Subject: Arm for our bottle picking cells

We hire out picking cells to small breweries and bottling plants, and we need a six-axis collaborative robot arm with a wrist camera and a two-finger gripper. We plan on 4,000 a year. Hire crews are rough on equipment, so a fitter must be able to change any joint on site with hand tools within an hour. Arm and tool together must stay under 22 kg, so that one person can lift them onto the table.

The arm carries 5 kg, tool included, at 850 mm from the base axis. Each joint turns at 150°/s or faster, and at least 300° either way unless the arm would strike itself. It returns to a taught point within 0.2 mm.

It lifts full 0.33 litre long-neck bottles by the neck: 0.6 kg, 228 mm high, 61 mm across, crown 27 mm. They stand 66 mm apart in crates whose floor is 100 mm below the arm's table. Jars up to 75 mm wide must fit the gripper too.

People work beside it without a fence, to ISO 10218-1. If power fails while the arm stands still, the grip point may sink 50 mm at most and the bottle must stay held. A fitter must be able to free a joint without power.

The table has four M8 threads on a 132 mm circle and two 8 mm dowels 120 mm apart, midway between threads. The tool face follows ISO 9409-1-50-4-M6. Our control box gives 48 V, 24 V for camera and gripper, and an RS-485 bus; average draw should be about 200 W. Floors are wet: IP54, 0 to 50 °C.

# The design

**What the reach asks of each joint**

I start with the arm straight out and level, the wrist turned to reach farthest and the centre of the 5 kg 90 mm beyond the tool face. From the first wrist axis to the load that is √(94.65² + 172.3²) = 197 mm. With links of 425 and 392.25 mm the load hangs 1,014 mm from the shoulder: 5 × 9.81 × 1.014 = 50 N m. I estimate the links' own weight at 55 N m, so the shoulder holds about 105 N m. The wrist's lever gives 9.6 N m at its first axis, and about 10.8 with its own weight.

That is a tenfold spread, so I use two joint sizes, three of each. Six large ones would be simpler to stock. But a large gear and motor weigh 1.90 kg against 0.56 kg, so three more of them add 4.0 kg and take arm and tool from 19.6 to 23.6 kg, over the limit. Six small ones fail at the shoulder, where their peak is 28 N m.

With the tool pointing down, the arm reaches √(911.9² + 109.15²) = 918 mm at shoulder height. For a bottle on a crate floor 100 mm below the table it reaches 865 mm.

**Gear, motor and bearings**

A return within 0.2 mm at 912 mm leaves 0.75 arc minutes for the shoulder alone. A planetary gear with 3 arc minutes of backlash would let the tool wander 0.8 mm. I choose flat, hollow strain wave units, size 25 and size 14, at 101 to 1. Their crossed roller bearings also carry the link, so the joint needs no other output bearing.

The large unit is rated at 108 N m and peaks at 150; the small one at 11 and 28. Those ratings are mean torques. At 2,000 rpm without a break the units carry 67 and 7.8 N m, so a full load far out can be held, but not moved fast all day. The motors are frameless, 1.9 and 0.42 N m: times 101 that is 192 and 42 N m before losses. At 180°/s they turn at 30 × 101 = 3,030 rpm, within their 3,100 and 3,800.

- Base: carries no weight about its axis, so the 150 N m peak goes into acceleration.
- Shoulder: 105 N m against 108.
- Elbow: about 45 N m against 108.
- Wrist 1: 10.8 N m against 11.
- Wrist 2: 5 × 9.81 × 0.172 = 8.4 N m against 11.
- Wrist 3: little, since the load hangs near its axis.

The motor axle is 42CrMo4 and runs in two thin ball bearings. The rear one locates it; the front one's outer ring slides, and a wave washer preloads both.

**Stopping a joint without power**

A disc brake on the axle would have to be pulled off by its coil. For 2.4 N m on 25 × 35 washers it needs 560 N (560 × 2 × 0.015 × 0.145), far too much for a small coil. Instead, a four-armed steel star is clamped on the axle between such a washer and a wave spring, and a second spring lifts a pin into its path. The coil only has to push the pin down against about 1 N. The star slips at 2.4 N m, which limits the blow on the gear to 2.4 × 101 = 242 N m. That is still above its 150 N m peak, so a catch at speed must stay rare, and the gear's maker has yet to confirm how many it stands.

The price is a little free fall. A quarter turn of the axle is 0.9° at the joint. With shoulder, elbow and wrist 1 all falling that far, the pads sink about 30 mm, plus the slip.

**Joints that come apart from outside**

Once the next joint is in place, nobody can reach the coupling screws from above. So the output flange has keyholes: it passes over screws already standing in the port, twists 11° (14° on the small size), and an open spanner tightens them through the seam. Ten M4 at 3 N m clamp with about 37 kN. At a friction of 0.15 on a 101 mm circle they hold 280 N m, against 150 at the gear's peak and 242 when the brake catches. A PTFE ring and a lipped rubber ring close the seam. To bare the screws, the rubber ring is stretched over the housing and the PTFE ring slides back into it.

**Links and housings**

At 12,000 a year of each size, the housings are die cast in A380. That asks for 1 to 1.5° of draft, cores that draw from the lid, gear and port sides, and 0.5 mm of stock where bearings, gear and port are machined. The bend at the elbow is cast too. Lids are moulded in polypropylene.

The upper arm is an 86 × 3 mm tube of 6061. Strength is no issue: at the bored ends 150 N m gives 11 MPa. Stiffness decides. With 105 N m along its whole 272 mm it turns by 0.0006 rad, or about 0.4 mm at the tool; a 60 mm tube of the same wall would give three times that. Flanges and the cast bend are bonded into the tubes and cross pinned, which fixes the angle between the axes and carries the earth across the glue. Base bracket, flanges and tool flange are turned from 6061 and finished on the mill.

**Holding a neck in a full crate**

A suction cup on the crown would need no room beside it, but it drops the bottle when the vacuum fails. With fingers, neighbouring crowns leave 66 − 27 = 39 mm. Only the fingertips go below the crown, and there each is under 10 mm thick with its pad.

One hardened worm drives both knuckles at 37 to 1. At 46 % efficiency the motor's 1.5 N m gives 12.8 N m per knuckle and 12.8 / 0.0543 = 235 N at each pad. At the full 85 mm opening the lever is only 40 mm, which makes it 320 N. That is too much for a trapped finger, so the driver cuts every grip off at 0.32 N m: 50 N on a crown, 68 N wide open. At a wet friction of 0.3 the two pads then still hold 30 N, against a bottle's 6. The worm locks, so the grip stays without current unless it is shaken. For that case the motor has a brake that closes without current; it makes motor and gripper 10 mm longer, and the gripper 0.1 kg heavier. The knuckles are phosphor bronze, to run on steel. Bars of 33, 44 and 55 mm keep the fingers parallel to an 85 mm opening, and a sprung knee lets the tips curl round a jar. Links and couplers are stamped from 5052; fingers, palm halves and body are machined from 6061.

**Wires**

Power and bus run from board to board through the hollow joints. They are tied on both sides of each joint, so loose wire takes the twist: one turn either way over at least 150 mm. The camera and gripper need their own 5 mm lead. It does not fit beside the 3 mm bundle in the small joints' 6.2 mm spout, so it runs outside, tied to the links with loops between.

Gears, motors, bearings, shaft seals, solenoids, encoders, camera and gripper motor are bought.

**Assembly and service**

Each joint is built and tested as a module: seal and stator into the housing, axle with its bearing plate, brake, gear, output flange, then board. The arm grows outward from the bolted base. Wires are threaded and plugged, seams closed, lids screwed on. To change a joint, the fitter takes off the lids, cuts the ties, unplugs, moves the rings aside and undoes the couplings. The power plug does not pass the wire tube, so a spare joint comes with its wires already threaded.

**Check against the brief**

- 5 kg at 850 mm: not yet shown, even up to 90 mm from the tool face. At the pads, 175 mm out, wrist 1 holds 3.6 kg without a time limit and 5 kg only in passing. The margins of 3 % at the shoulder and 2 % at wrist 1 rest on estimated link masses, so the links must be weighed before release; above 108 N m the shoulder needs a larger gear, and above 11 N m wrist 1 does. Whether 5 kg in passing is enough at the pads, the buyer has yet to say.
- Picking from crates: met out to 734 mm, since a bottle must rise its own 228 mm to clear its neighbours. It can be gripped out to 865 mm, but not lifted out upright there. A bottle standing on the arm's own table is reached to 820 mm.
- Mass: met, 19.6 kg against 22.
- Speed: met, 180°/s against 150.
- Turning range: met joint by joint, 360° either way; the elbow turns 160° either way, until the wrist meets the shoulder. With the fingers spread toward the forearm, as drawn, wrist 1 turns 243° one way and less than 117° the other before their pivot pins meet the forearm tube; the brief excuses both, since the arm would strike itself. The outside lead winds up if several joints use their full range together, so programs must respect its loops.
- Return within 0.2 mm: to be tested.
- Bottles and 75 mm jars: met, 85 mm opening.
- Sinking 50 mm: to be tested; 30 mm plus slip. Without gear friction the shoulder slips 0.9° × 105 / (242 − 105) = 0.7°, or 13 mm at the pads. Elbow and wrist 1 slip about 5 mm more, which brings the sum close to 50. If the pads sink further than that in the test, the star needs more arms. Caught at full speed, the large star sees an estimated 1,470 MPa against a yield of 1,900.
- Bottle held without power: to be tested with a full bottle, shaken. The worm's lead angle is 4.8° and its friction angle about 5.5°, so vibration could use up the margin. Then the motor's brake holds: even with no friction in the thread, 50 N at each pad turn the worm with only 2 × 2.7 / 37 = 0.15 N m. Behind the motor's 10 to 1 gear that is 0.015 N m, against the brake's 0.05.
- Freeing a joint: met, by a button on the solenoid, once the lid is off.
- Table, tool face, 48 V and bus: met, with M8 holes on 132 mm and dowel holes 120 mm apart, four M6 on 50 mm round a 31.5 mm recess, and 48 V and RS-485 on every joint's board.
- Joint change within an hour, 200 W, IP54 and 0 to 50 °C: to be tested.
- ISO 10218-1: to be tested. Up to 320 N is too much for a trapped finger, and without a fence hands can reach anywhere, so the gripper's driver limits every grip to 50 N on a crown and 68 N wide open. A bottle of 6 N needs no more. The test must also cover the blow of the closing fingers, and a limit that fails and lets the 320 N through; against that the driver needs a second, independent limit, which isn't in the model yet. The arm's own blow is open too: at 180°/s and 912 mm the tool moves at 2.9 m/s. Safety-rated limits on its speed and force must be worked out before release.

design.py (build123d, millimetres) builds the pieces and their assembly, and ends with product, the parts list, where each made piece names the folder of its shop programs. Its other words: bodies: what moves as one, the first standing still; joins: how the copies of a body hold; joints: a tree, each at 0 in the pose drawn; stops: copies that meet at the end of a range; loops: pins that close a linkage; couples: gears, screws, belts and cables; followers: pushed along until they touch; springs: their two ends; order: each copy with the way it comes from, and how far; show: about six seconds of the product at work; stands: false if it is held, hung or bolted down; mounted: what a wall, door or bench holds; yearly: how many are made in a year; spec: the ratings, loads, sizes and flows of such a product; drives: what moves each axis; tools: tool points with their payload; harnesses: wires and cables with their ends, holds and runs, cut to length; tolerances: datums, sizes and fits that matter, by piece. Part 1 of 4:

FILE: design.py
"""Six-axis collaborative arm, 5 kg at 850 mm, with a wrist camera and a two-finger gripper that holds a bottle."""

import math
from collections import defaultdict
from functools import cache

from build123d import *


# ---------------------------------------------------------------- skeleton and pose
SHOULDER_HEIGHT = 89.2
UPPER_ARM = 425
FOREARM = 392.25
SHOULDER_OFFSET = 135.85  # axis 1 to the plane of the upper arm
WRIST_OFFSET = 109.15  # axis 1 to axis 5
WRIST_STEP = 94.65  # axis 4 to axis 6
TOOL_REACH = 82.3  # axis 5 to the tool face
ELBOW_STEP = SHOULDER_OFFSET + WRIST_STEP - WRIST_OFFSET

HEADING = -69  # of the shoulder's axis, from +x
LEAN = 24.5  # of the upper arm, from upright
BEND = 52.5  # of the elbow, from straight
TOOL_TURN = 0  # of the tool flange
BASE_TURN = 90  # the lead leaves to the rear

# ---------------------------------------------------------------- what both joint sizes share
PITCH = {2.5: 0.45, 3: 0.5, 4: 0.7, 5: 0.8, 6: 1, 8: 1.25}
CLEARANCE = {2.5: 2.7, 3: 3.4, 4: 4.5, 6: 6.6}
CAP_HEAD = {2.5: 4.5, 3: 5.5, 4: 7, 6: 10, 8: 13}  # ISO 4762
KEY = {2.5: 2, 3: 2.5, 4: 3, 6: 5, 8: 6}
BREAK = 0.3  # broken edge
LEAD_IN = 0.5
PILOT_PLAY = 0.06
GLUE_GAP = 0.1  # on the diameter
STOCK = 0.5  # on the machined faces of castings
DRAFT = 1.5
FLANGE_EDGE = 2  # bright rim of an output flange
RIM_RELIEF = 0.2  # a flange bears on the floor of its port, not on the rim
BEARING_PRESS, SEAT_PRESS = 0.01, 0.015  # on the diameter, as k5 and N6 give
CLOSE_PLAY = 0.015  # on the diameter, in each fit that centres the wave generator in its gear
PIN_PRESS = 0.02  # on the diameter
GEAR_SPIGOT, SEAL_COLLAR = 1.5, 2.5  # the output flange stands so deep in the gear's ring; the wall round its seal
AXLE_KEY, AXLE_KEY_LENGTH, AXLE_KEY_DEPTH = 2, 8, 1.2  # DIN 6885
SLIDE_WALL, SLIDE_LENGTH = 1, 6  # PTFE ring; it slides back into the housing to bare the coupling screws
SLIDE_ROOM = SLIDE_LENGTH + 0.5
SLIDE_LIP = 0.6
FLAT_FOOT, FLAT_WALL, FLAT_LIP, FLAT_SQUEEZE = 1.2, 0.85, 1, 0.3  # the flat ring's lip leans in at 45 degrees, and the housing bends it back so far
ALIGN_SCREW, ALIGN_DEPTH, ALIGN_SPOT, ALIGN_SPOT_DEPTH, ALIGN_THREAD = 2.5, 2.7, 6, 0.3, 5.5
EXTRA_THREAD, EXTRA_DRILL = 7.1, 8.2  # the hole is flat-bottomed, and ends short of the gear's bore
HUB_RIB = 1.5  # between lip seal and front bearing
STATOR_SHOULDER, WINDING_RIM, AIR_GAP, MAGNET_OVER = 1.2, 2.2, 0.6, 2
SLOTS, POLES = 18, 16
PLATE, PLATE_PILOT, PLATE_LIP, SNAP_LAND = 4, 1.5, 1.5, 1.2  # rear bearing plate
PLATE_SCREW, PLATE_THREAD = 3, 7
NOTCH, NOTCH_RADIUS = 20, 4.5  # the wires' way past the bearing plate
STAR_ARMS, STAR_LIFT, STAR_THICK, STAR_TIP, SHIM = 4, 4, 1.5, 2, 1
STAR_CLEAR, STAR_TIP_CLEAR = 0.5, 0.6  # the arms pass so far over the pushed pin, and inside the solenoid's rod
WAVE_PRESS = 0.15
PIN_GUIDE, PIN_LENGTH, PIN_STROKE, PIN_EDGE = 7, 7.5, 2.5, 0.2
PIN_INSET = 2.4  # from the solenoid's axis toward the axle, so that an arm meets the pin squarely with its flank
PIN_POCKET, PIN_POCKET_DEPTH = 4.4, 4.5  # for its spring
PLATE_RIM, PLATE_RIM_WIDTH = STAR_LIFT - STAR_CLEAR, PIN_GUIDE + 4
PIN, PIN_FOOT = PIN_GUIDE - 0.06, PLATE_RIM - PIN_LENGTH
GUIDE_END, GUIDE_FLOOR = PIN_FOOT - 0.2, PIN_FOOT - 0.7
PIN_SPRING, PIN_WIRE, PIN_COILS, PIN_SPRING_FREE = 4, 0.3, 9, 11.5  # 0.6 N with the pin lifted, 1.0 N pushed down; pin and plunger weigh 0.04 N
PIN_SPRING_FITTED = PIN_FOOT + PIN_POCKET_DEPTH - GUIDE_FLOOR
POST, POST_FLATS, POST_STUD = 3, 5.5, 5
BOARD_LIFT, BOARD = 15, 1.6
BOARD_HOLE, PLUNGER_HOLE, PUSH_ROD = 3.2, 5, 2
BOARD_DOWEL, BOARD_DOWEL_LENGTH, BOARD_DOWEL_HOLE = 2.5, 20, 2.6  # two set the board and its readers to the bearing plate
SOLENOID = (11, 12, 14)  # frame: radial, across, high
SOLENOID_PINS = [(0, -4.75), (0, 4.75)]
TOP_PLATE_LIFT, TOP_PLATE = 10, 1.5
TIE_X, TIE_SLOT, TIE_SLOTS_APART = -17, (3.6, 1.6), 5  # a bridge in the top plate for the wires' tie
READER_HEIGHT, READER_GAP = 1, 0.75  # optical reader under the board
RING_LIFT, RING_TRACK, RING_HUB, RING_WALL = 1.5, 2, 4, 3  # absolute encoder's ring
SET_SCREW, SET_SCREW_LENGTH, SET_SCREW_TIP, SET_HOLE = 2.5, 4, 0.5, 1.5  # its cone sits in a hole of the wire tube
TUBE_BUSH_FLANGE, TUBE_BUSH_PLAY, TUBE_BUSH_GAP = 1, 0.1, 0.3  # play on the tube, glue gap in the board's routed hole, both on the diameter
SPOUT_WALL, SPOUT_SEAT, SPOUT_LENGTH, SPOUT_RIM, SPOUT_PRESS = 0.9, 5, 6.5, 1, 0.08  # its tongue stands out of the output flange, and the wires are tied to it
GASKET, GASKET_ROOM, GASKET_WIDTH, LID_GAP = 3, 2.2, 3, 0.8  # foam, squeezed by a third in the lid's rebate
SCREW_SEAL, SCREW_SEAL_THICK, SCREW_SEAL_ROOM = 6.4, 1.2, 1  # under each lid screw
LID_WALL, LID_LIP, LID_LIP_OUT, LID_POCKET, LID_RIB = 2.2, 2.8, 1.8, 7, 0.5
RATIO = 101  # 202 teeth in the ring, which turns; 200 on the flexspline, which stands


def slope(degrees):
    return math.tan(math.radians(degrees))


def polar(radius, degrees):
    return radius * math.cos(math.radians(degrees)), radius * math.sin(math.radians(degrees))


def around(circle, angles):
    return [polar(circle / 2, a) for a in angles]


def evenly(count, start=0.0):
    return [start + k * 360 / count for k in range(count)]


def radial(radius, z, angle=0):
    """A frame on a round piece's side; its z axis points outward."""
    return Rot(0, 0, angle) * Pos(radius, 0, z) * Rot(0, 90, 0)


class Joint:
    """A joint module. Origin: where the side port's axis meets the joint's; +x to the port, +z to the lid, the output below."""

    def __init__(self):
        self.radius = self.barrel / 2
        self.flange_face = -self.seam - self.sunk
        self.flange_back = -self.seam + FLANGE_EDGE
        self.mouth = self.flange_back + self.gap
        self.gear_face = self.flange_back
        self.collar_top = self.gear_face + self.end_seal[2]
        self.mesh = self.teeth + 0.4
        self.web_top = self.gear_seat + self.web
        self.seal_top = self.gear_seat + self.seal[2]
        self.hub_floor = self.seal_top + HUB_RIB
        self.front_z = self.hub_floor + self.preload[3]
        self.hub_top = self.front_z + self.front[2]
        self.front_seat = self.front[1] + CLOSE_PLAY  # the outer ring slides, so that the wave washer preloads both bearings
        self.rotor_z = self.hub_top + 2
        self.stator_z = self.rotor_z + MAGNET_OVER
        self.rotor_top = self.stator_z + self.stack + MAGNET_OVER
        self.winding_top = self.stator_z + self.stack + self.winding
        self.plate_seat = self.winding_top + 1.5 + PLATE_PILOT
        self.plate_top = self.plate_seat + PLATE
        self.rear_z = self.plate_top - self.rear[2]
        self.snap_z = self.rear_z - self.snap[1] - 0.1
        self.plate_foot = self.snap_z - SNAP_LAND
        self.star_z = self.plate_top + STAR_LIFT
        self.spring_z = self.star_z + STAR_THICK
        self.clips = (self.star_z - SHIM - self.clip[1], self.spring_z + self.spring[3] + SHIM)
        self.board_z = self.plate_top + BOARD_LIFT
        self.board_top = self.board_z + BOARD
        self.axle_top = self.board_z - READER_HEIGHT - READER_GAP
        self.disc_z = self.clips[1] + self.clip[1] + 1
        self.axle_foot = self.gear_face + 0.8
        self.wave_z = self.collar_top + 0.5
        self.wave_top = self.wave_z + self.wave[1]
        self.key_frame = radial(self.wave[0] / 2 - AXLE_KEY_DEPTH, self.wave_z + self.wave[1] / 2)
        self.tube_top = self.board_top + self.tube_over
        self.tube_seat, self.journal, self.board_hole = self.tube - 1, self.tube - 0.3, self.tube + 1.5
        self.ring_z = self.board_top + RING_LIFT
        self.set_screw_z = self.ring_z + RING_TRACK + RING_HUB / 2
        self.slide_bore = self.gear + 2 * SLIDE_WALL + 0.2
        self.coupling_angles = [a for a in evenly(self.couplings + 2) if a % 180]
        self.coupling_spots = around(self.coupling_circle, self.coupling_angles)
        self.extra_spots = around(self.coupling_circle, self.extra_angles)
        self.gear_spots = around(self.gear_circle, evenly(self.gear_screws, 180 / self.gear_screws))
        self.output_spots = around(self.output_circle, evenly(self.gear_screws, 180 / self.gear_screws))
        self.dowel_spot = polar(self.output_circle / 2, 180)
        self.rib_spots = around(self.rib_circle, self.rib_angles)
        self.post_spots = around(self.post_circle, self.post_angles)
        self.board_dowel_spots = around(self.dowel_circle, self.dowel_angles)
        self.pin_radius = self.solenoid_radius - PIN_INSET
        self.pin_spot, self.solenoid_spot = polar(self.pin_radius, self.pin_angle), polar(self.solenoid_radius, self.pin_angle)
        self.lid_seats = [self.board_top + self.deck + post for post in self.lid_posts]
        self.port_frame = Location(Plane((self.port, 0, 0), x_dir=(0, 0, 1), z_dir=(1, 0, 0)))


class Large(Joint):
    name = "Large"
    barrel, port = 116, 70.5
    seam = SHOULDER_OFFSET - port
    blend = (2, 1.4, 18)  # how far the port's root spreads on the barrel: above, below, on the slant
    rim, rim_slope = 39, 20
    lid_rows = [(58, 20, 40.5), (57, 15.5, 48), (55.5, 12, 53.8), (53, 9.2, 58.6), (49, 7.7, 61.8), (43, 7.2, 63.4), (33, 7, 64.4), (15, 7, 65.2)]  # radius, tilt, height
    post_circle, post_angles, lid_posts, deck = 98, [45, 135, 225, 315], [22, 12, 12, 22], 0
    lid_ribs = []
    pilot, sunk, gap = 112.5, 6, 4.35
    screw, couplings, coupling_circle, coupling_length, coupling_thread, keyhole, twist = 4, 10, 101, 16, 9, 8.8, 11
    extra_angles = [0, 180]  # the upper arm takes a full ring of twelve screws
    slide_room = SLIDE_LENGTH  # ends short of the lowest screw's hole
    # size 25 gear and all that lies behind it
    gear, gear_seat, gear_ring, gear_circle, gear_screws, gear_screw_length = 110, -31, 22, 102, 12, 30
    spline, output_circle, output_screw_length, teeth, race, wave = 86, 77, 12, 63.5, 90, (28, 12)
    web, annulus, sleeve, hub, floor = 5.5, 107.6, 90, 48, 4
    rib, rib_circle, rib_angles = 6.4, 97, [30, 150, 210, 330]
    seal, end_seal, front, rear = (30, 40, 4), (25, 32, 4), (30, 42, 7), (25, 37, 7)  # bore, outside, width
    snap, spacer = (38, 1.2, 2.3), 29  # snap ring: groove, thickness, width
    preload, spring = (35, 41.6, 0.5, 2, 3.3), (25.6, 35, 0.8, 1.7, 2.8)  # bore, outside, sheet, fitted and free height
    spring_force = 560  # N; the star slips at 2.4 N m, and full load drives the axle back with 0.7
    clip, shim = (23.9, 1.2, 3, 4.4), 35  # DIN 471: groove, thickness, width, lugs
    stator, air, rotor_bore, stack, winding = 85, 63, 51, 18, 5.5
    axle_bore, tube, tube_bore, tube_over, tube_press = 21, 19, 15, 7.5, 0.045
    edge_bush = (13, 6, 22, 1)  # bore, length, flange and its thickness
    plate, notch_x, dowel_circle, dowel_angles = 107, 33, 92, [20, 190]
    star_root, star_arm, star_fillet, solenoid_radius, pin_angle = 33, 8, 6, 35, 180
    disc, magnet, board, board_notch = 44, 32, 106, 43
    sockets = {"J1": (14, -19, 26), "J2": (28, -12, 27), "J3": (5, -21, 15), "J4": (41.5, -13, 13)}  # place on the board, and the crest of the wires
    bundle, head_way, tail_aim = 4, [(22, 37, 8), (7, 30, 13), (1, 9, 19)], (42, 12)
    motor_wire, motor_way = ("AWG16", 11), [(39, 2, 9), (27, 1, 4)]
    # Rated is the gear's largest mean torque. The 67 N m of its name hold for 2000 rpm without end; a joint that holds the arm out level hardly turns.
    rated, peak = 108, 150


class Small(Joint):
    name = "Small"
    barrel, port = 75, 45.5
    seam = WRIST_STEP - port
    blend = (5, 5.5, 9)
    rim, rim_slope = 26.5, 25
    lid_rows = [(37.6, 25, 28), (36.9, 16.5, 38), (35.8, 7.5, 47.2), (34.2, 3, 51.8), (31, 1, 54.4), (25, 0, 55.6), (10, 0, 56.2)]
    post_circle, post_angles, lid_posts, deck = 58, [60, 180, 300], [6, 6, 6], TOP_PLATE_LIFT + TOP_PLATE
    lid_ribs = [(0, 2.8, 49), (19, 16, 33)]  # place, width and top on the tall side: a rib under its screw, and a raised pad beside that
    pilot, sunk, gap = 72, 5, 4
    screw, couplings, coupling_circle, coupling_length, coupling_thread, keyhole, twist = 3, 8, 63, 12, 5.5, 6.8, 14
    extra_angles, slide_room = [], SLIDE_ROOM
    # size 14 gear and all that lies behind it
    gear, gear_seat, gear_ring, gear_circle, gear_screws, gear_screw_length = 70, -27, 13.5, 64, 8, 20
    spline, output_circle, output_screw_length, teeth, race, wave = 50, 44, 8, 35.6, 54, (16, 10)
    web, annulus, sleeve, hub, floor = 5.5, 68.6, 54.6, 31, 3
    rib, rib_circle, rib_angles = 6, 61, [45, 135, 225, 315]
    seal, end_seal, front, rear = (17, 23, 3), (15, 21, 3), (17, 26, 5), (15, 24, 5)
    snap, spacer = (24.8, 1, 1.75), 18
    preload, spring = (21.4, 25.6, 0.3, 1.4, 2.2), (15.4, 21, 0.4, 1.5, 2.2)
    spring_force = 120  # N; the star slips at 0.32 N m, and full load drives the axle back with 0.06
    clip, shim = (14.3, 1, 2.2, 3.6), 21
    stator, air, rotor_bore, stack, winding = 50, 35, 26, 14, 3.5
    axle_bore, tube, tube_bore, tube_over, tube_press = 12, 11, 8, 11.5, 0.03
    edge_bush = (7, 8, 12, 0.5)
    plate, notch_x, dowel_circle, dowel_angles = 68, 18, 60, [112, 283]
    star_root, star_arm, star_fillet, solenoid_radius, pin_angle = 21, 5, 3, 21, 225
    disc, magnet, board, board_notch = 28, 22, 67, 26
    sockets = {"J1": (21.5, -11.5, 22), "J2": (-13.3, 22, 22), "J3": (19, 0, 13), "J4": (-5.5, 19, 16)}
    bundle, head_way, tail_aim = 3, [(-15, -11, 17), (-6, -14, 21), (0, -6, 20)], (-19, 6)
    motor_wire, motor_way = ("AWG24", 1.8), [(28, 6, 15), (25, 10, 21)]
    rated, peak = 11, 28


LARGE, SMALL = Large(), Small()
DOWEL, DOWEL_LENGTH = 3, 8  # clocks the output flange on the gear

# ---------------------------------------------------------------- base bracket
BASE, BASE_HEIGHT = 149, SHOULDER_HEIGHT - LARGE.seam
BASE_RIM, BASE_SHELF, BASE_COVE, BASE_TRACK = 11, 18, 3, 20  # two low quarters, two high ones (one over the lead), their root and width
BASE_NECK = LARGE.barrel + 1
BASE_TRACK_RADIUS = (BASE_NECK + BASE_TRACK) / 2 + 0.2
BASE_CIRCLE, BASE_HOLE, BASE_SPOT, BASE_SEAT = 132, 8.5, 14, 10.5
BASE_ANGLES, BASE_BOLT = evenly(4, 45), 8
BASE_CLOCK = 180  # the lead passes through a gap in the ring of coupling screws
BASE_DOWEL, BASE_DOWEL_DEPTH, BASE_DOWELS = 8, 7, [(0, 60), (0, -60)]
BASE_WELL, BASE_LEDGE, BASE_SUMP, BASE_FLOOR = 88, 6, 60, 3
EARTH_SCREW, EARTH_SCREW_LENGTH, EARTH_WASHER, EARTH_SPOT = 4, 6, (4.3, 8, 0.5), (0, 36)  # on the well's ledge, which is masked there
GLAND, GLAND_Z, GLAND_X, GLAND_SPOT, LEAD = 12, 10, 73, 17, 7  # M12 x 1.5

# ---------------------------------------------------------------- upper arm, elbow counterpart, forearm
UPPER_TUBE, UPPER_WALL = 86, 3
UPPER_BORE, UPPER_GLUE_GAP = 81, 0.2  # its ends are bored out for the laps
ARM_FLANGE, ARM_COLLAR, ARM_COLLAR_HEIGHT = 4, 91, 6
ARM_SPOTS = LARGE.coupling_spots + LARGE.extra_spots
ARM_SPIGOT, SPIGOT_WALL = 20, 3  # bonded laps
LAP_PIN, LAP_PIN_LENGTH, LAP_PIN_IN = 3, 6, 10  # a cross pin, so far from the tube's end, clocks each lap and keeps axes 2, 3 and 4 parallel
UPPER_LENGTH = UPPER_ARM - 2 * (LARGE.port + ARM_COLLAR_HEIGHT)
FORE_TUBE, FORE_WALL, FORE_STEP = SMALL.barrel, 3.5, 1  # its ends are bored out by a step
FORE_BORE = FORE_TUBE - 2 * (FORE_WALL - FORE_STEP)
FORE_LAP = SLIDE_ROOM + 15  # the wrist's flange seats on the step, which sets the link's length
BEND_MOUTH, BEND_END, BEND_CLOCK = ELBOW_STEP - LARGE.seam, 62, -15
BEND_BACK = [(-LARGE.radius, BEND_MOUTH + STOCK), (-LARGE.radius, 8), (-5, -FORE_TUBE / 2), (BEND_END, -FORE_TUBE / 2)]  # (x, z) poles of its outer curve
BEND_CROOK = [(LARGE.radius, BEND_MOUTH + STOCK), (LARGE.radius, 47), (55, FORE_TUBE / 2), (BEND_END, FORE_TUBE / 2)]
BEND_WALL, CROOK_WALL = 3.4, 2  # thinner in the crook, so that the core draws
BEND_THROAT = 32  # the spigot's core ends so far from the elbow's axis, clear of the curved back
FORE_LENGTH = FOREARM - SMALL.port - FLANGE_EDGE - SMALL.gap - BEND_END
FORE_NECK, FORE_NECK_BORE = 55, 44
FORE_PIN_ANGLE = 225
FORE_SEAM, FORE_SEAM_WIDTH, FORE_SEAM_DEPTH = 2, 0.5, 0.25

# ---------------------------------------------------------------- tool flange, ISO 9409-1-50-4-M6
TOOL_LENGTH = TOOL_REACH - SMALL.seam
TOOL_PILOT, TOOL_STEP, TOOL_RECESS, TOOL_CIRCLE, TOOL_SCREW, TOOL_THREAD, TOOL_PIN = 63, 6.5, 31.5, 50, 6, 8.5, 6
TOOL_SPOTS = around(TOOL_CIRCLE, evenly(4, 45))
TOOL_WELL, TOOL_LEDGE, TOOL_SUMP, TOOL_FLOOR = 55, -20.5, 41, -22.5
TOOL_BOARD, TOOL_BOARD_SPOTS = 53, [(0, 23.2), (0, -23.2)]
SOCKET, SOCKET_Z, SOCKET_X, SOCKET_FLAT = 8, -15, 35, 12  # M8 x 1
SOCKET_PINS = [*around(4, evenly(7)), (0, 0)]

# ---------------------------------------------------------------- camera and gripper; z from the tool face
CAMERA, CAMERA_THICK, CAMERA_LOBE, CAMERA_REACH, CAMERA_LOBE_THICK = 75, 13.5, 44, 52, 20
BODY_TOP, BODY_BORE, BODY_ROOF = 62, 54, 3.5
BODY_SPOTS, BODY_SINK = around(64, [60, 120, 240, 300]), 15
LEAD_WAY, LEAD_WAY_REACH, LEAD_WAY_RADIUS = 20, 34, 4.5  # beside the motor, for the slack of its lead
MOTOR, MOTOR_LENGTH, MOTOR_NOSE, MOTOR_HUB, MOTOR_HUB_LENGTH = 53, 42, 14, 10, 12  # 10 of its length are the brake
MOTOR_FACE, MOTOR_SPOTS = BODY_TOP - BODY_ROOF, around(45, [60, 120, 240, 300])
KNUCKLE_PIVOT, INNER_PIVOT = (30.6, 85), (12.7, 97)
KNUCKLE, COUPLER = 33, 44  # square to each other while the knee lies on its stop; then each finger is a parallelogram
LINK = math.hypot(KNUCKLE, COUPLER)
KNUCKLE_WIDTH, KNUCKLE_THICK, KNUCKLE_HUB, HOOK, HOOK_ROOT, STOP_ARM = 13, 8, 16, 7, 4, 12.5
LINK_WIDTH, LINK_THICK, LINK_PLAY = 12, 3, 0.1
PIVOT, PIVOT_END, PIVOT_SCREW, PIVOT_THREAD, KNUCKLE_PIN = 6, 5, 3, 7, 20
BUSH, BUSH_LENGTH, BUSH_FLANGE, BUSH_WALL = 8, 4, 12, 1  # ISO 3547
ROOT_SCREW, ROOT_SHOULDER, ROOT_THREAD = 4, 5, 6  # the inner links turn on shoulder screws
FINGER_WIDTH, FINGER_STEP, PAD_FACE, PAD_THICK, PAD_FROM, PAD_TO = 22, 8, 8, 1.5, 2, 37
PALM_HALF, PALM_TOP, PALM_SINK, PALM_SCREW, PALM_THREAD = 13, 108, 4, 3, 8
PALM_SIDE = [(31, BODY_TOP), (CAMERA / 2, 70), (CAMERA / 2, 99), (28, PALM_TOP)]
PALM_SPOTS, PALM_FEET = [(31, 70.5), (30, 99.5)], [(x, -9) for x in (-17, 17)]
CHEEK, LAYER = (width + BUSH_WALL + LINK_PLAY for width in (KNUCKLE_THICK / 2, PALM_HALF))  # from the middle to the palm's cheeks, and to the links
ROOT_SEAT = LAYER + LINK_THICK + 3 * LINK_PLAY - ROOT_SHOULDER
MODULE, TEETH, SECTOR_TEETH, PRESSURE_ANGLE = 1.25, 37, 6, 20
BACKLASH = 0.15  # takes up 0.2 of error in the centre distance
WHEEL_RADIUS = MODULE * TEETH / 2
WORM_RADIUS, WORM_LEAD = KNUCKLE_PIVOT[0] - WHEEL_RADIUS, 2 * math.pi * WHEEL_RADIUS / TEETH
SECTORS, SECTOR_ROOM = {"near": 160, "far": 160 + 180 / TEETH}, 62  # from the knuckle's arm; half a tooth apart
WORM_LENGTH, WORM_NECK, WORM_FLAT, WORM_BEARING, WORM_SPAN, WORM_RELIEF = 16, 9, 0.5, (6, 19, 6), 28, 13
WORM_SEATS = (KNUCKLE_PIVOT[1] - WORM_SPAN / 2 - WORM_BEARING[2], KNUCKLE_PIVOT[1] + WORM_SPAN / 2)
WORM_FOOT, WORM_ROOF = BODY_TOP - MOTOR_HUB_LENGTH + 2, WORM_SEATS[1] + WORM_BEARING[2] + 0.1
KNEE_WIRE, KNEE_COIL, KNEE_TURNS, KNEE_PITCH, KNEE_PRELOAD, KNEE_HOOK = 1.3, 8.5, 5, 1.4, 35, 14  # 0.12 N m on the stop, 0.26 with the finger curled
OPENING, PAD_SQUEEZE = 85, 0.3
BOTTLE, BOTTLE_HEIGHT, CROWN, BOTTLE_TOP, BOTTLE_DROP = 61, 228, 27, 170, 30  # 0.33 litre long neck
TOOL_LEAD, TIE_WIDTH, TIE_THICK = 5, 2.5, 1.1
SADDLE = (8, 8, 10)  # lifts the lead clear of the flange and the tool socket that turn beside its tie
TIE_MOUNT, TIE_MOUNT_BORE = (19, 9.5, 4), 71  # its pad lies in the bore of an arm's tube


def finger_tilt(gap):
    return math.degrees(math.asin((gap / 2 + PAD_FACE - INNER_PIVOT[0]) / LINK))


TILT = finger_tilt(CROWN - 2 * PAD_SQUEEZE)
KNUCKLE_ANGLE = 90 - TILT - math.degrees(math.atan2(COUPLER, KNUCKLE))
KNUCKLE_RANGE = [TILT - finger_tilt(gap) for gap in (OPENING, 0.2)]
GRIP_RANGE = [int(TEETH * angle) for angle in KNUCKLE_RANGE]  # of the worm, from open to shut
KNEE_RANGE = round(math.degrees(math.acos((KNUCKLE_WIDTH + PIVOT) / 2 / STOP_ARM)), 1)


# ================================================================ features that many pieces use
def broken(profile):
    """A turned profile of (diameter, z) corners; a third number is the chamfer of that corner."""
    points = []
    for before, corner, after in zip(profile[-1:] + profile[:-1], profile, profile[1:] + profile[:1]):
        for other in (before, after) if len(corner) > 2 else ():
            share = corner[2] / math.hypot((other[0] - corner[0]) / 2, other[1] - corner[1])
            points.append((corner[0] + (other[0] - corner[0]) * share, corner[1] + (other[1] - corner[1]) * share))
        if len(corner) == 2:
            points.append(corner)
    return points


def revolved(profile, mode=Mode.ADD, at=Location()):
    """Revolves a profile about the z axis of a frame."""
    with BuildSketch(Plane(at * Location(Plane.XZ))) as section:
        Polygon(*[(d / 2, z) for d, z in broken(profile)], align=None)
    revolve(section.sketch, at.z_axis, mode=mode)


def ring(bore, outside, low, high):
    return [(bore, low), (outside, low), (outside, high), (bore, high)]


def bores(spots, diameter, start, end, at=Location(), mode=Mode.SUBTRACT):
    """Round holes along the z axis of a frame."""
    with Locations(*[at * Pos(x, y, (start + end) / 2) for x, y in spots]):
        Cylinder(diameter / 2, abs(end - start), mode=mode)


def drill_depth(size, thread):
    return thread + 1.5 * PITCH[size] + 0.3


def tapped(spots, size, face, thread, at=Location(), drilled=None):
    """Blind threads that run down from a face, with the tap drill's hole below them."""
    bores(spots, size, face + 0.01, face - thread, at)
    bores(spots, round(size - PITCH[size], 2), face, face - (drilled or drill_depth(size, thread)), at)


def turned(profile):
    with BuildPart() as piece:
        revolved(profile)
    return piece.part


MIDDLE, FLIP = [(0, 0)], Rot(180, 0, 0)


def port_holes(j, at=Location()):
    """The threads of a keyhole coupling, and the hole of its alignment screw. The frame lies on the seam."""
    tapped(j.coupling_spots, j.screw, -j.sunk, j.coupling_thread, at)
    side = at * radial(j.radius, -ALIGN_DEPTH)
    bores(MIDDLE, CLEARANCE[ALIGN_SCREW], 1, -3, side)
    bores(MIDDLE, ALIGN_SPOT, 3, -ALIGN_SPOT_DEPTH, side)


def machined_port(j, at):
    """Faces a cast port and bores the recess in which a flange sits."""
    revolved([(0, -j.sunk), (j.pilot, -j.sunk), (j.pilot, 0, BREAK), (j.barrel + 4, 0), (j.barrel + 4, 2), (0, 2)], Mode.SUBTRACT, at)
    port_holes(j, at)


def keyholes(j, seam):
    """The keyholes and the alignment thread of a coupling flange whose seam lies at that height."""
    with BuildSketch(Plane.XY.offset(seam - j.sunk)) as slots:
        for angle in j.coupling_angles:
            SlotArc(Edge.make_circle(j.coupling_circle / 2, start_angle=angle, end_angle=angle + j.twist), CLEARANCE[j.screw])
        with Locations(*around(j.coupling_circle, [a + j.twist for a in j.coupling_angles])):
            Circle(j.keyhole / 2)
    extrude(slots.sketch, j.sunk + FLANGE_EDGE, dir=(0, 0, 1), mode=Mode.SUBTRACT)
    alignment_thread(j, seam)


def alignment_thread(j, seam):
    tapped(MIDDLE, ALIGN_SCREW, 0, ALIGN_THREAD, radial(j.pilot / 2, seam - ALIGN_DEPTH))


def port_room(j, depth, angles):
    """What a core leaves free in a cast port, between the bosses of its screws. The seam lies on z = 0."""
    with BuildPart() as room:
        for z in (STOCK - j.sunk, -depth):
            lean = (STOCK - j.sunk - z) * slope(DRAFT)
            with BuildSketch(Plane.XY.offset(z)) as section:
                Circle(j.pilot / 2 - 1.6 - lean)
                for angle in angles:
                    with Locations(Rot(0, 0, angle) * Pos(j.coupling_circle / 2 + 5 - lean / 4, 0)):
                        SlotCenterToCenter(10, 2 * (j.screw + lean / 2), mode=Mode.SUBTRACT)
                fillet(section.vertices(), 1.5)
        loft(ruled=True)
    return room.part


def port_recess(j, at):
    """The flange's recess as it is cast."""
    mouth = j.pilot - 2 * STOCK
    revolved([(0, STOCK - j.sunk), (mouth - 2 * j.sunk * slope(4), STOCK - j.sunk), (mouth, STOCK), (0, STOCK)], at=at)


# ================================================================ joint housing, die cast
def rim_plane(j, lift=0.0):
    return Plane(Pos(0, 0, j.rim + lift) * Rot(0, -j.rim_slope, 0))


def closed_curve(points):
    return Wire([Edge.make_spline(points, periodic=True, parameters=list(range(len(points) + 1)))])


def port_neck(j):
    """The side port: round at its face, it spreads into the barrel in one flowing surface."""
    above, below, slant = j.blend
    ways = [polar(1, a) for a in evenly(48)]

    def section(t):
        points = []
        for up, side in ways:
            waist = j.radius - 0.6
            face = Vector(j.port + STOCK, j.radius * side, j.radius * up)
            crease = Vector(math.sqrt(j.radius**2 - (waist * side) ** 2), waist * side, waist * up)
            spread = ((above + below) / 2 + (above - below) / 2 * up + slant * side**2) * up
            root = crease + Vector(-0.4 - 0.1 * j.radius * side**8, 0, spread)
            points.append(face * (1 - t) ** 2 + crease * 2 * t * (1 - t) + root * t**2)
        return closed_curve(points)

    sections = [section(k / 6) for k in range(7)]
    buried = closed_curve([Vector(-1, side, up) * j.radius / 2 for up, side in ways])
    return Solid(Shell([*Shell.make_loft(sections).faces(), *Shell.make_loft([sections[-1], buried], ruled=True).faces(), Face(sections[0]), Face(buried)]))


@cache
def housing_skin(j):
    neck = port_neck(j)
    with BuildPart() as skin:
        revolved(ring(0, j.barrel, j.mouth - STOCK, j.barrel), at=Rot(0, 0, 180))
        add(neck)
        split(bisect_by=rim_plane(j), keep=Keep.BOTTOM)
    return skin.part


def within_barrel(j, floor, mode=Mode.ADD):
    """Revolves the room over a floor that runs from the axis to the barrel's drafted wall."""
    rise = j.barrel
    wall = [(j.annulus / 2 + share * rise * slope(draft), j.web_top + share * rise) for share, draft in ((0, 0), (0.5, 1.3), (1, 1.1))]
    with BuildSketch(Plane.XZ.rotated((0, 0, 180))) as section:
        with BuildLine():
            Polyline(wall[-1], (0, wall[-1][1]), *[(d / 2, z) for d, z in broken([*floor, (j.annulus, j.web_top)])])
            Spline(*wall)
        make_face()
    revolve(section.sketch, Axis.Z, mode=mode)


@cache
def motor_room(j):
    """What the lid side's core leaves free: motor well, bearing hub, and the ribbed wire space round the motor's sleeve"""
    seat, floor = j.plate_seat + STOCK, j.gear_seat + j.floor
    well, bearing, eye = j.stator - 2 * STATOR_SHOULDER, j.front[1] - 2 * STOCK, j.preload[0] - 2 * STOCK
    with BuildPart() as room:
        within_barrel(j, [
            (0, j.seal_top), (eye - 0.4, j.seal_top), (eye, j.hub_floor + STOCK), (bearing - 0.8, j.hub_floor + STOCK), (bearing, j.hub_top),
            (j.hub, j.hub_top, 0.5), (j.hub + 1.2, floor, 1), (well - 1.4, floor, 1), (well, j.stator_z + STOCK), (j.stator - 2 * STOCK + 0.2, seat),
            (j.sleeve, seat), (j.sleeve + 2, j.web_top, 1)])
        for angle in j.rib_angles:
            with BuildSketch(Plane(Rot(0, 0, angle) * Location(Plane.YZ.offset(j.stator / 2 + 0.5)))):
                Polygon((-j.rib / 2 - 1, j.web_top - 1), (j.rib / 2 + 1, j.web_top - 1), (j.rib / 2, seat), (-j.rib / 2, seat), align=None)
            extrude(amount=j.radius, mode=Mode.SUBTRACT)
    return room.part


@cache
def gear_room(j):
    """What the output side's core leaves free"""
    bore, seal, seat = j.gear - 2 * STOCK + 0.4, j.preload[0] - 2 * STOCK - 0.4, j.gear_seat - STOCK
    return turned([(0, j.mouth - STOCK), (bore, j.mouth - STOCK), (bore - 2 * (j.gear_seat - j.mouth) * slope(DRAFT), seat, 0.8),
                   (seal + 1.6, seat), (seal, j.seal_top), (0, j.seal_top)])


@cache
def side_room(j):
    """What the port's core leaves free: it opens into the wire space above the gear's web"""
    blank = j.port_frame * port_room(j, j.port - 0.4 * j.radius, j.coupling_angles + j.extra_angles)
    with BuildPart() as room:
        add(blank)
        port_recess(j, j.port_frame)
        within_barrel(j, [(0, -j.barrel), (j.barrel, -j.barrel), (j.barrel, j.web_top - 2)], Mode.SUBTRACT)
    return room.part


def housing(j):
    skin, rooms = housing_skin(j), (side_room(j), motor_room(j), gear_room(j))
    with BuildPart() as casting:
        add(skin)
        for room in rooms:
            add(room, mode=Mode.SUBTRACT)
        revolved([  # slide ring's room, gear bore, lip seal, front bearing, stator bore
            (0, j.mouth - 2), (j.barrel + 2, j.mouth - 2), (j.barrel + 2, j.mouth), (j.slide_bore, j.mouth), (j.slide_bore, j.mouth + j.slide_room),
            (j.gear, j.mouth + j.slide_room, BREAK), (j.gear, j.gear_seat), (j.seal[1], j.gear_seat, BREAK), (j.seal[1], j.seal_top), (j.preload[0], j.seal_top),
            (j.preload[0], j.hub_floor), (j.front_seat, j.hub_floor), (j.front_seat, j.stator_z), (j.stator, j.stator_z), (j.stator, j.plate_seat, BREAK),
            (j.plate + 0.6, j.plate_seat), (j.plate + 0.6, j.plate_seat + 2), (0, j.plate_seat + 2)], Mode.SUBTRACT)
        bores(j.gear_spots, j.screw, j.gear_seat, j.web_top + 1)
        tapped(j.rib_spots, PLATE_SCREW, j.plate_seat, PLATE_THREAD)
        machined_port(j, j.port_frame)
        if j.extra_spots:
            tapped(j.extra_spots, j.screw, -j.sunk, EXTRA_THREAD, j.port_frame, EXTRA_DRILL)
    return casting.part


# ================================================================ lid, moulded
def slanted_circle(radius, tilt, height):
    """The section of an upright cylinder with a plane that rises toward the port."""
    plane = Plane(Pos(0, 0, height) * Rot(0, -tilt, 0))
    return plane * Face(closed_curve([Vector(x / math.cos(math.radians(tilt)), y) for x, y in around(2 * radius, evenly(24, 90))]))


def dome(j, wall):
    """The lid's crown, or with a wall the room under it."""
    path = Edge.make_spline([Vector(radius, tilt / 100, height) for radius, tilt, height in j.lid_rows])
    rows = []
    for k in range(15):
        point, way = path @ (k / 14), path % (k / 14)
        rows.append((point.X - wall * way.Z, point.Y * 100, point.Z + wall * way.X))
    if wall:
        rows.insert(0, (rows[0][0] + 0.4, j.rim_slope, j.rim - 2))
    return Solid.make_loft([slanted_circle(*row).outer_wire() for row in rows])


def screw_pockets(j, width, lift):
    """Cuts a drafted notch at each lid screw, open to the outside."""
    for angle, seat in zip(j.post_angles, j.lid_seats):
        sections = []
        for rise in (0, 20):
            with BuildSketch(Plane(Rot(0, 0, angle) * Pos(j.post_circle / 2 + 10, 0, seat + lift + rise))) as section:
                SlotCenterToCenter(20, width + 2 * rise * slope(3))
            sections.append(section.sketch)
        loft(sections, ruled=True, mode=Mode.SUBTRACT)


@cache
def lid_skin(j):
    crown, foot, outside = dome(j, 0), j.rim + LID_GAP, j.radius + LID_LIP_OUT
    with BuildPart() as skin:
        loft([slanted_circle(radius, j.rim_slope, foot + rise) for radius, rise in ((outside, 0), (outside - 0.2, LID_LIP - 0.5), (outside - 0.7, LID_LIP))], ruled=True)
        add(crown)
        for y, width, top in j.lid_ribs:
            with BuildPart():
                with BuildSketch(Plane.YZ), Locations((y, 0)):
                    Trapezoid(width, top, 89, align=(Align.CENTER, Align.MIN))
                extrude(amount=-j.barrel)
                add(Pos(-LID_RIB, 0) * crown, mode=Mode.INTERSECT)
        screw_pockets(j, LID_POCKET, 2)
    return skin.part


@cache
def lid_room(j):
    hollow = dome(j, LID_WALL)
    with BuildPart() as room:
        add(hollow)
        loft([slanted_circle(j.radius + more, j.rim_slope, j.rim + rise) for more, rise in ((0.5, 0), (0.4, GASKET_ROOM))], ruled=True)  # the gasket's rebate
        screw_pockets(j, LID_POCKET + 3.4, 0)
    return room.part


def lid(j):
    skin, room = lid_skin(j), lid_room(j)
    with BuildPart() as cover:
        add(skin)
        add(room, mode=Mode.SUBTRACT)
        for spot, seat in zip(j.post_spots, j.lid_seats):
            bores([spot], CLEARANCE[POST], seat - 1, seat + 3)
    return cover.part


def gasket_axes(j):
    """Half axes of the gasket's outer and inner ellipse."""
    return [(r / math.cos(math.radians(j.rim_slope)), r) for r in (j.radius, j.radius - GASKET_WIDTH)]


def lid_gasket(j):
    with BuildPart() as gasket:
        with BuildSketch():
            Ellipse(*gasket_axes(j)[0])
            Ellipse(*gasket_axes(j)[1], mode=Mode.SUBTRACT)
        extrude(amount=GASKET)
    return gasket.part


# ================================================================ the output side of a joint
def output_flange_profile(j):
    """Its spigot centres it in the gear's ring. Its collar holds the seal that keeps the grease out of the hollow axle."""
    pilot, rim, spigot, collar = j.pilot - PILOT_PLAY, RIM_RELIEF - j.seam, j.mesh - PILOT_PLAY / 2, j.end_seal[1] + 2 * SEAL_COLLAR
    return [(j.tube_seat, j.flange_face), (pilot, j.flange_face, BREAK), (pilot, rim), (j.barrel, rim, BREAK), (j.barrel, j.flange_back, BREAK), (spigot, j.gear_face),
            (spigot, j.gear_face + GEAR_SPIGOT, BREAK), (collar, j.gear_face + GEAR_SPIGOT), (collar, j.collar_top, BREAK), (j.end_seal[1], j.collar_top, BREAK),
            (j.end_seal[1], j.gear_face), (j.tube_seat, j.gear_face, 0.2)]


def output_flange(j):
    with BuildPart() as flange:
        revolved(output_flange_profile(j))
        bores(j.output_spots, CLEARANCE[j.screw], j.flange_face, j.gear_face)
        bores(j.output_spots, 2 * j.screw, j.flange_face, j.flange_face + 1.1 * j.screw)
        bores([j.dowel_spot], DOWEL - PIN_PRESS, j.flange_face, j.gear_face)
        keyholes(j, -j.seam)
    return flange.part


def wire_tube_profile(j):
    """Pressed into the output flange and steadied by a bush in the board, it shields the wires from the motor axle and turns the absolute encoder's ring."""
    foot, journal, head = j.tube_seat + j.tube_press, j.journal - TUBE_BUSH_PLAY, j.tube_seat - 0.04
    return [(j.tube_bore, j.flange_face, BREAK), (foot, j.flange_face, BREAK), (foot, j.gear_face), (j.tube, j.gear_face), (j.tube, j.axle_top - LEAD_IN), (journal, j.axle_top),
            (journal, j.ring_z, 0.1), (head, j.ring_z), (head, j.tube_top, BREAK), (j.tube_bore, j.tube_top, BREAK)]


def wire_tube(j):
    with BuildPart() as tube:
        revolved(wire_tube_profile(j))
        bores(MIDDLE, SET_HOLE, 0, j.tube, radial(0, j.set_screw_z, 90))
    return tube.part


def tube_bush_profile(j):
    """Slid over the wire tube and set in epoxy once the board is on its dowels, it steadies the encoder's ring over its reader and strains neither tube nor board"""
    seat, flange, foot, top = j.board_hole - TUBE_BUSH_GAP, j.board_hole + 1.5, j.board_z - 0.8, j.board_top + TUBE_BUSH_FLANGE
    return [(j.journal, foot, BREAK), (seat, foot, BREAK), (seat, j.board_top), (flange, j.board_top), (flange, top), (j.journal, top)]


def wire_spout_profile(j):
    bore, seat, rim = j.tube_bore - 2 * SPOUT_WALL, j.tube_bore + SPOUT_PRESS, j.tube_bore + 2 * SPOUT_RIM
    return [(bore + 0.22, -SPOUT_LENGTH, BREAK), (rim - 1, -SPOUT_LENGTH), (rim - 1, SPOUT_RIM - SPOUT_LENGTH), (seat, SPOUT_RIM - SPOUT_LENGTH), (seat, -SPOUT_RIM), (rim, -SPOUT_RIM),
            (rim, 0), (seat, 0), (seat, SPOUT_SEAT, BREAK), (bore, SPOUT_SEAT)]


def wire_spout(j):
    """Its flange lies on z = 0; the bead at the tongue's end keeps the tie on."""
    with BuildPart() as spout:
        revolved(wire_spout_profile(j))
        with Locations((0, 0, -SPOUT_RIM)):
            Box(j.tube, 2 * j.tube, SPOUT_LENGTH, align=(Align.MIN, Align.CENTER, Align.MAX), mode=Mode.SUBTRACT)
    return spout.part


def slide_ring_profile(j):
    """Its lip runs on the back of the output flange."""
    sleeve, lip, top = j.gear + 2 * SLIDE_WALL, j.flange_back + SLIDE_LIP, j.flange_back + SLIDE_LENGTH
    return [(j.gear, j.flange_back), (j.barrel - 2 * BREAK, j.flange_back), (j.barrel - 2 * BREAK, lip), (sleeve, lip), (sleeve, top), (j.gear, top)]


def flat_ring_profile(j):
    """Its foot is stretched over the slide ring. Only its thin lip bears on the housing's mouth, and holds the slide ring on the flange with 25 to 40 N."""
    inside, outside, foot, crest = j.gear + 2 * SLIDE_WALL - 0.2, j.barrel + 0.4, j.flange_back + SLIDE_LIP, j.mouth + FLAT_SQUEEZE
    tip, hollow, root, end = outside - 2 * FLAT_LIP, outside - 2 * FLAT_WALL, crest - FLAT_LIP, FLAT_WALL / math.sqrt(2)
    return [(inside, foot), (outside, foot), (outside, root), (tip, crest), (tip - 2 * end, crest - end), (hollow, root - FLAT_WALL * slope(22.5)),
            (hollow, foot + FLAT_FOOT), (inside, foot + FLAT_FOOT)]


# ================================================================ the motor side of a joint
def clip_grooves(j):
    """Where each locking ring's groove begins, and its width; the brake's spring holds the rings apart."""
    return [(j.clips[0], j.clip[1] + 0.1), (j.clips[1] - 0.1, j.clip[1] + 0.1)]


def axle_seats(j):
    """Ground diameters and their reach: the end seal's track, the wave generator's seat, the lip seal's track with the front bearing's seat, the rear bearing's seat."""
    return [(j.end_seal[0], j.axle_foot, j.wave_z), (j.wave[0] - 0.02, j.wave_z, j.wave_top), (j.front[0] + BEARING_PRESS, j.wave_top, j.hub_top), (j.rear[0] + BEARING_PRESS, j.rear_z, j.disc_z)]


def axle_profile(j, to_grind=0.0):
    track, wave, front, rear = (seat + to_grind for seat, _, _ in axle_seats(j))
    rotor, disc = j.rotor_bore - 0.04, j.rear[0] - 0.8 - 0.04
    return [(j.axle_bore, j.axle_foot, BREAK), (track, j.axle_foot, LEAD_IN), (track, j.wave_z), (wave, j.wave_z, 0.2), (wave, j.wave_top), (front, j.wave_top, 0.2), (front, j.hub_top),
            (j.front[0] + 2.5, j.hub_top), (j.front[0] + 2.5, j.rotor_z - 1), (j.rotor_bore + 2, j.rotor_z - 1), (j.rotor_bore + 2, j.rotor_z), (rotor, j.rotor_z),
            (rotor, j.rotor_top, LEAD_IN), (j.rear[0] + 2.5, j.rotor_top, 0.8), (j.rear[0] + 2.5, j.rear_z), (rear, j.rear_z), (rear, j.disc_z), (disc, j.disc_z),
            (disc, j.axle_top, BREAK), (j.axle_bore, j.axle_top, BREAK)]


def motor_axle(j):
    with BuildPart() as axle:
        revolved(axle_profile(j))
        for z, width in clip_grooves(j):
            revolved(ring(j.clip[0], j.shim, z, z + width), Mode.SUBTRACT)
        with BuildSketch(Plane(j.key_frame)):
            SlotOverall(AXLE_KEY_LENGTH + 0.2, AXLE_KEY)
        extrude(amount=AXLE_KEY, mode=Mode.SUBTRACT)
    return axle.part


def bearing_spacer_profile(j):
    """Between the rear bearing's inner ring and the lower locking ring."""
    return ring(j.rear[0] + 0.1, j.spacer, j.plate_top, j.clips[0] - 0.05)


def bearing_plate_profile(j):
    """Lip and snap ring hold the rear bearing, and with it the axle, both ways. The rim under the star's arms guides the brake pin and takes its blow."""
    pilot, seat, hub, under = j.stator - CLOSE_PLAY, j.rear[1] - SEAT_PRESS, j.rear[1] + 6, j.plate_seat - PLATE_PILOT
    dish, rim, floor, top = 2 * j.pin_radius - PLATE_RIM_WIDTH, 2 * j.pin_radius + PLATE_RIM_WIDTH, j.plate_top + PLATE_LIP, j.plate_top + PLATE_RIM
    return [(seat, j.plate_foot, BREAK), (hub, j.plate_foot, BREAK), (hub, under), (pilot, under, BREAK), (pilot, j.plate_seat), (j.plate, j.plate_seat, BREAK),
            (j.plate, j.plate_top, BREAK), (rim, j.plate_top), (rim, top, BREAK), (dish, top, BREAK), (dish, floor), (j.rear[1] - 3, floor, BREAK),
            (j.rear[1] - 3, j.plate_top), (seat, j.plate_top)]


def bearing_plate(j):
    top = j.plate_top + PLATE_RIM
    with BuildPart() as plate:
        revolved(bearing_plate_profile(j))
        revolved(ring(0, j.snap[0], j.snap_z, j.rear_z), Mode.SUBTRACT)
        with BuildSketch(Plane.XY.offset(j.plate_foot)):
            with Locations((j.notch_x, 0)):
                RectangleRounded(j.plate, NOTCH, NOTCH_RADIUS, align=(Align.MIN, Align.CENTER))
        extrude(amount=top - j.plate_foot, mode=Mode.SUBTRACT)
        for spots, hole in ((j.rib_spots, CLEARANCE[PLATE_SCREW]), (j.post_spots, POST), (j.board_dowel_spots, BOARD_DOWEL - PIN_PRESS)):
            bores(spots, hole, j.plate_foot, top)
        bores([j.pin_spot], PIN_GUIDE, j.plate_top + GUIDE_END, top)
        bores([j.pin_spot], PIN_GUIDE - 0.2, j.plate_top + GUIDE_FLOOR, top)  # its floor seats the pin's spring
    return plate.part


def star_outline(j):
    """Light, with tapered arms that spring. Caught at full speed, the large star stores its own 0.16 J at 1070 N and 1470 MPa, the small one sees 1050 MPa; the steel yields at 1900."""
    root, tip = j.star_root / 2 - 1, j.solenoid_radius - PUSH_ROD / 2 - STAR_TIP_CLEAR
    with BuildSketch() as star:
        Circle(j.star_root / 2)
        with PolarLocations(0, STAR_ARMS, j.pin_angle + 180 / STAR_ARMS):
            Polygon((root, -j.star_arm / 2), (tip, -STAR_TIP / 2), (tip, STAR_TIP / 2), (root, j.star_arm / 2), align=None)
        fillet([v for v in star.vertices() if math.hypot(v.X, v.Y) > tip], 0.5)
        fillet([v for v in star.vertices() if math.hypot(v.X, v.Y) < root + 2], j.star_fillet)
        Circle(j.rear[0] / 2 + 0.1, mode=Mode.SUBTRACT)
    return star.sketch


def flat_piece(outline, thickness):
    with BuildPart() as piece:
        extrude(outline, thickness, dir=(0, 0, 1))
    return piece.part


def brake_pin_profile():
    """From the bearing plate's top, pushed down under the star's arms. The solenoid's rod only bears on it: whatever fails above, its own spring lifts it into their path."""
    roof = PIN_FOOT + PIN_POCKET_DEPTH
    return [(0, roof), (PIN_POCKET, roof, 0.2), (PIN_POCKET, PIN_FOOT, 0.2), (PIN, PIN_FOOT, BREAK), (PIN, PLATE_RIM, PIN_EDGE), (0, PLATE_RIM)]

def drive_board_outline(j):
    with BuildSketch() as board:
        Circle(j.board / 2)
        with Locations((j.board_notch, 0)):
            Rectangle(j.board, NOTCH - 4, align=(Align.MIN, Align.CENTER), mode=Mode.SUBTRACT)
        fillet(board.vertices(), 2)
        Circle(j.board_hole / 2, mode=Mode.SUBTRACT)
        with Locations(j.solenoid_spot):
            Circle(PLUNGER_HOLE / 2, mode=Mode.SUBTRACT)
    return board.sketch


def drive_board(j):
    outline = drive_board_outline(j)
    with BuildPart() as board:
        extrude(outline, BOARD)
        bores(j.post_spots, BOARD_HOLE, 0, BOARD)
        bores(j.board_dowel_spots, BOARD_DOWEL_HOLE, 0, BOARD)
        bores(SOLENOID_PINS, 1, 0, BOARD, Rot(0, 0, j.pin_angle) * Pos(j.solenoid_radius, 0))
    return board.part


def top_plate_outline():
    """Ties the three lid posts of a small joint together above its board."""
    with BuildSketch() as plate:
        Circle(13)
        with PolarLocations(SMALL.post_circle / 4, len(SMALL.post_angles), SMALL.post_angles[0]):
            SlotCenterToCenter(SMALL.post_circle / 2, 7.6)
        fillet([v for v in plate.vertices() if math.hypot(v.X, v.Y) < 14], 4)
        Circle(SMALL.tube / 2 + 1, mode=Mode.SUBTRACT)
        with Locations(*SMALL.post_spots):
            Circle(BOARD_HOLE / 2, mode=Mode.SUBTRACT)
        with Locations((TIE_X, 0)), GridLocations(TIE_SLOTS_APART, 0, 2, 1):
            SlotOverall(*TIE_SLOT, rotation=90, mode=Mode.SUBTRACT)
    return plate.sketch


# ================================================================ bought parts of a joint
def flexspline(j):
    """The hat-shaped flexspline with the outer ring of the crossed roller bearing."""
    low, brim, outside = j.gear_seat - j.gear_ring, j.gear_seat - 0.5, j.gear - CLOSE_PLAY
    with BuildPart() as fixed:
        revolved([(j.teeth - 1.6, j.wave_z), (j.teeth, j.wave_z), (j.teeth, brim - 0.8), (j.race + 0.2, brim - 0.8), (j.race + 0.2, low), (outside, low, LEAD_IN),
                  (outside, j.gear_seat, LEAD_IN), (j.race, j.gear_seat), (j.race, brim), (j.teeth - 1.6, brim)])
        bores(j.gear_spots, CLEARANCE[j.screw], low, j.gear_seat)
    return fixed.part


def circular_spline(j):
    """The toothed ring with the inner ring of the crossed roller bearing."""
    low, top, mesh = j.gear_seat - j.gear_ring, j.gear_seat - 2, j.mesh
    with BuildPart() as output:
        revolved([(mesh, j.gear_face), (j.spline, j.gear_face, BREAK), (j.spline, low), (j.race, low), (j.race, top), (mesh + 3, top),
                  (mesh + 3, j.wave_top), (mesh, j.wave_top)])
        bores(j.output_spots, j.screw, j.gear_face, j.gear_face + j.output_screw_length)
        bores([j.dowel_spot], DOWEL + 0.1, j.gear_face, j.gear_face + DOWEL_LENGTH / 2)
    return output.part


def wave_generator(j):
    """It slides onto the axle over a key, with retaining compound, so that no press force goes through the bearings."""
    cam, hub = j.teeth - 1.8, j.wave[0] + 6
    with BuildPart() as generator:
        revolved([(j.wave[0], j.wave_z), (cam, j.wave_z, LEAD_IN), (cam, j.wave_top - 3, LEAD_IN), (hub, j.wave_top - 3), (hub, j.wave_top), (j.wave[0], j.wave_top)])
        with Locations(j.key_frame):
            Box(j.wave[1], AXLE_KEY + 0.02, AXLE_KEY + 0.2, align=(Align.CENTER, Align.CENTER, Align.MIN), mode=Mode.SUBTRACT)
    return generator.part


@cache
def make_axle_key():
    with BuildPart() as key:
        with BuildSketch():
            SlotOverall(AXLE_KEY_LENGTH, AXLE_KEY)
        extrude(amount=AXLE_KEY)
    return key.part


def stator(j):
    with BuildPart() as stack:
        with BuildSketch(Plane.XY.offset(j.stator_z)):
            Circle(j.stator / 2 - 0.025)
            Circle(j.air / 2, mode=Mode.SUBTRACT)
            with PolarLocations(j.air / 2, SLOTS):
                Rectangle(2.4, 1.2, mode=Mode.SUBTRACT)
        extrude(amount=j.stack)
    return stack.part


def windings(j):
    outside, inside = j.stator - 2 * WINDING_RIM, j.air + 2.6
    with BuildPart() as coils:
        for root, crest in ((j.stator_z, j.stator_z - j.winding), (j.stator_z + j.stack, j.winding_top)):
            revolved([(inside, root), (outside, root), (outside, crest, 1), (inside, crest, 1)])
            with Locations((0, 0, crest)), PolarLocations((outside + inside) / 4, SLOTS, 180 / SLOTS):
                Box(outside - inside, 0.8, j.winding, mode=Mode.SUBTRACT)
    return coils.part


def rotor(j):
    with BuildPart() as magnets:
        with BuildSketch(Plane.XY.offset(j.rotor_z)):
            Circle(j.air / 2 - AIR_GAP)
            Circle(j.rotor_bore / 2, mode=Mode.SUBTRACT)
            with PolarLocations(j.air / 2 - AIR_GAP, POLES):
                Rectangle(4, 0.5, mode=Mode.SUBTRACT)
        extrude(amount=j.rotor_top - j.rotor_z)
    return magnets.part


def inner_ring(size):
    bore, outside, width = size
    land, track = (bore + share * (outside - bore) for share in (0.32, 0.2))
    return turned([(bore, 0), (land, 0), (land, 0.3 * width), (track, 0.4 * width), (track, 0.6 * width), (land, 0.7 * width), (land, width), (bore, width)])


def outer_ring(size):
    """With its row of balls and its seals."""
    bore, outside, width = size
    lip, balls, land = (bore + share * (outside - bore) + 0.06 for share in (0.32, 0.2, 0.6))
    return turned([(lip, BREAK), (land, BREAK), (land, 0), (outside, 0), (outside, width), (land, width), (land, width - BREAK), (lip, width - BREAK),
                   (lip, 0.7 * width), (balls, 0.6 * width), (balls, 0.4 * width), (lip, 0.3 * width)])


def lip_seal(size):
    bore, outside, width = size
    return turned([(bore, 0.5), (bore + 1.6, 0.5), (bore + 2.4, width - 1), (outside - 2, width - 1), (outside - 2, 0), (outside, 0), (outside, width), (bore + 1, width), (bore, 1.2)])


def wave_washer(size):
    bore, outside, sheet, height, _ = size
    wave = (height - sheet) / 2 + WAVE_PRESS
    edges = [Edge.make_spline([(*polar(d / 2, a), wave - WAVE_PRESS + wave * math.cos(math.radians(3 * a))) for a in evenly(36)], periodic=True) for d in (bore, outside)]
    with BuildPart() as washer:
        extrude(Face.make_surface_from_curves(*edges), amount=sheet, dir=(0, 0, 1))
    return washer.part


def circlip(j):
    groove, thick, width, lugs = j.clip
    with BuildPart() as clip:
        with BuildSketch():
            with Locations((0.2 * width, 0)):
                Circle(groove / 2 + 0.8 * width)
            Rectangle(groove / 2 + lugs - 1, 2.7 * lugs, align=(Align.MAX, Align.CENTER))
            Circle(groove / 2, mode=Mode.SUBTRACT)
            Rectangle(groove, 0.9 * lugs, align=(Align.MAX, Align.CENTER), mode=Mode.SUBTRACT)
            with Locations(*[(-groove / 2 - 0.3 * lugs, side * 0.9 * lugs) for side in (-1, 1)]):
                Circle(0.22 * lugs, mode=Mode.SUBTRACT)
        extrude(amount=thick)
    return clip.part


def snap_ring(j):
    groove, thick, width = j.snap
    with BuildPart() as clip:
        revolved(ring(groove - 2 * width, groove, -thick, 0))
        Box(groove, 2 * width, 2 * thick, align=(Align.MIN, Align.CENTER, Align.CENTER), mode=Mode.SUBTRACT)
    return clip.part


def flanged_bush(bore, outside, length, flange, thick):
    """The flange stands on z = 0."""
    return turned([(bore, thick - length), (outside, thick - length, BREAK), (outside, 0), (flange, 0), (flange, thick), (bore, thick, BREAK)])


def encoder_disc(j):
    bore = j.rear[0] - 0.8
    return turned([(bore, j.disc_z), (bore + 5, j.disc_z), (bore + 5, j.axle_top - 0.8), (j.disc, j.axle_top - 0.8), (j.disc, j.axle_top), (bore, j.axle_top)])


def encoder_ring(j):
    """The set screw's cone pins it to the wire tube, at the same angle again after a change of the board."""
    hub, track = j.tube_seat + 2 * RING_WALL, j.ring_z + RING_TRACK
    with BuildPart() as coded:
        revolved([(j.tube_seat, j.ring_z), (j.magnet, j.ring_z), (j.magnet, track), (hub, track), (hub, track + RING_HUB, LEAD_IN), (j.tube_seat, track + RING_HUB)])
        bores(MIDDLE, SET_SCREW, 0, hub, radial(0, j.set_screw_z, 90))
    return coded.part


def set_screw(size, length):
    with BuildPart() as screw:
        revolved([(0, -length), (size, -length, (size - SET_SCREW_TIP) / 2), (size, 0), (0, 0)])
        with BuildSketch():
            RegularPolygon(0.65, 6, major_radius=False)
        extrude(amount=-1.2, mode=Mode.SUBTRACT)
    return screw.part


@cache
def make_brake_solenoid():
    """Stands on the board, soldered by its two pins."""
    height = SOLENOID[2]
    with BuildPart() as frame:
        Box(*SOLENOID, align=(Align.CENTER, Align.CENTER, Align.MIN))
        with Locations((0, 0, height / 2)):
            Box(SOLENOID[0], SOLENOID[1] - 2, height - 2, mode=Mode.SUBTRACT)
            Cylinder(SOLENOID[1] / 2 - 1.2, height - 2)
        bores(SOLENOID_PINS, 0.8, 0, -BOARD - 1, mode=Mode.ADD)
        bores(MIDDLE, 4.5, 0, height)
        bores(MIDDLE, 6, 6, 8 + PIN_STROKE)
    return frame.part


@cache
def make_brake_plunger():
    """A finger on its button frees the joint by hand."""
    tip, button = PLATE_RIM - BOARD_LIFT - BOARD, SOLENOID[2] + 1
    return turned([(0, tip), (PUSH_ROD, tip, BREAK), (PUSH_ROD, 0), (4.4, 0), (4.4, 6), (5.8, 6), (5.8, 8), (4.4, 8), (4.4, button), (7, button), (7, button + 0.6), (0, button + 0.6)])


def post(length):
    with BuildPart() as standoff:
        with BuildSketch():
            RegularPolygon(POST_FLATS / 2, 6, major_radius=False)
        extrude(amount=length)
        bores(MIDDLE, POST, 0, -POST_STUD, mode=Mode.ADD)
        bores(MIDDLE, POST, length, length - POST_STUD)
    return standoff.part


def socket_screw(size, length, head, key, socket=None):
    with BuildPart() as screw:
        revolved([(0, -length), (size, -length, 0.1 * size), *[(size, 0)] * (head[0][1] == 0), *head, (0, head[-1][1])])
        with BuildSketch(Plane.XY.offset(head[-1][1])):
            RegularPolygon(key / 2, 6, major_radius=False)
        extrude(amount=-(socket or 0.55 * head[-1][1]), mode=Mode.SUBTRACT)
    return screw.part
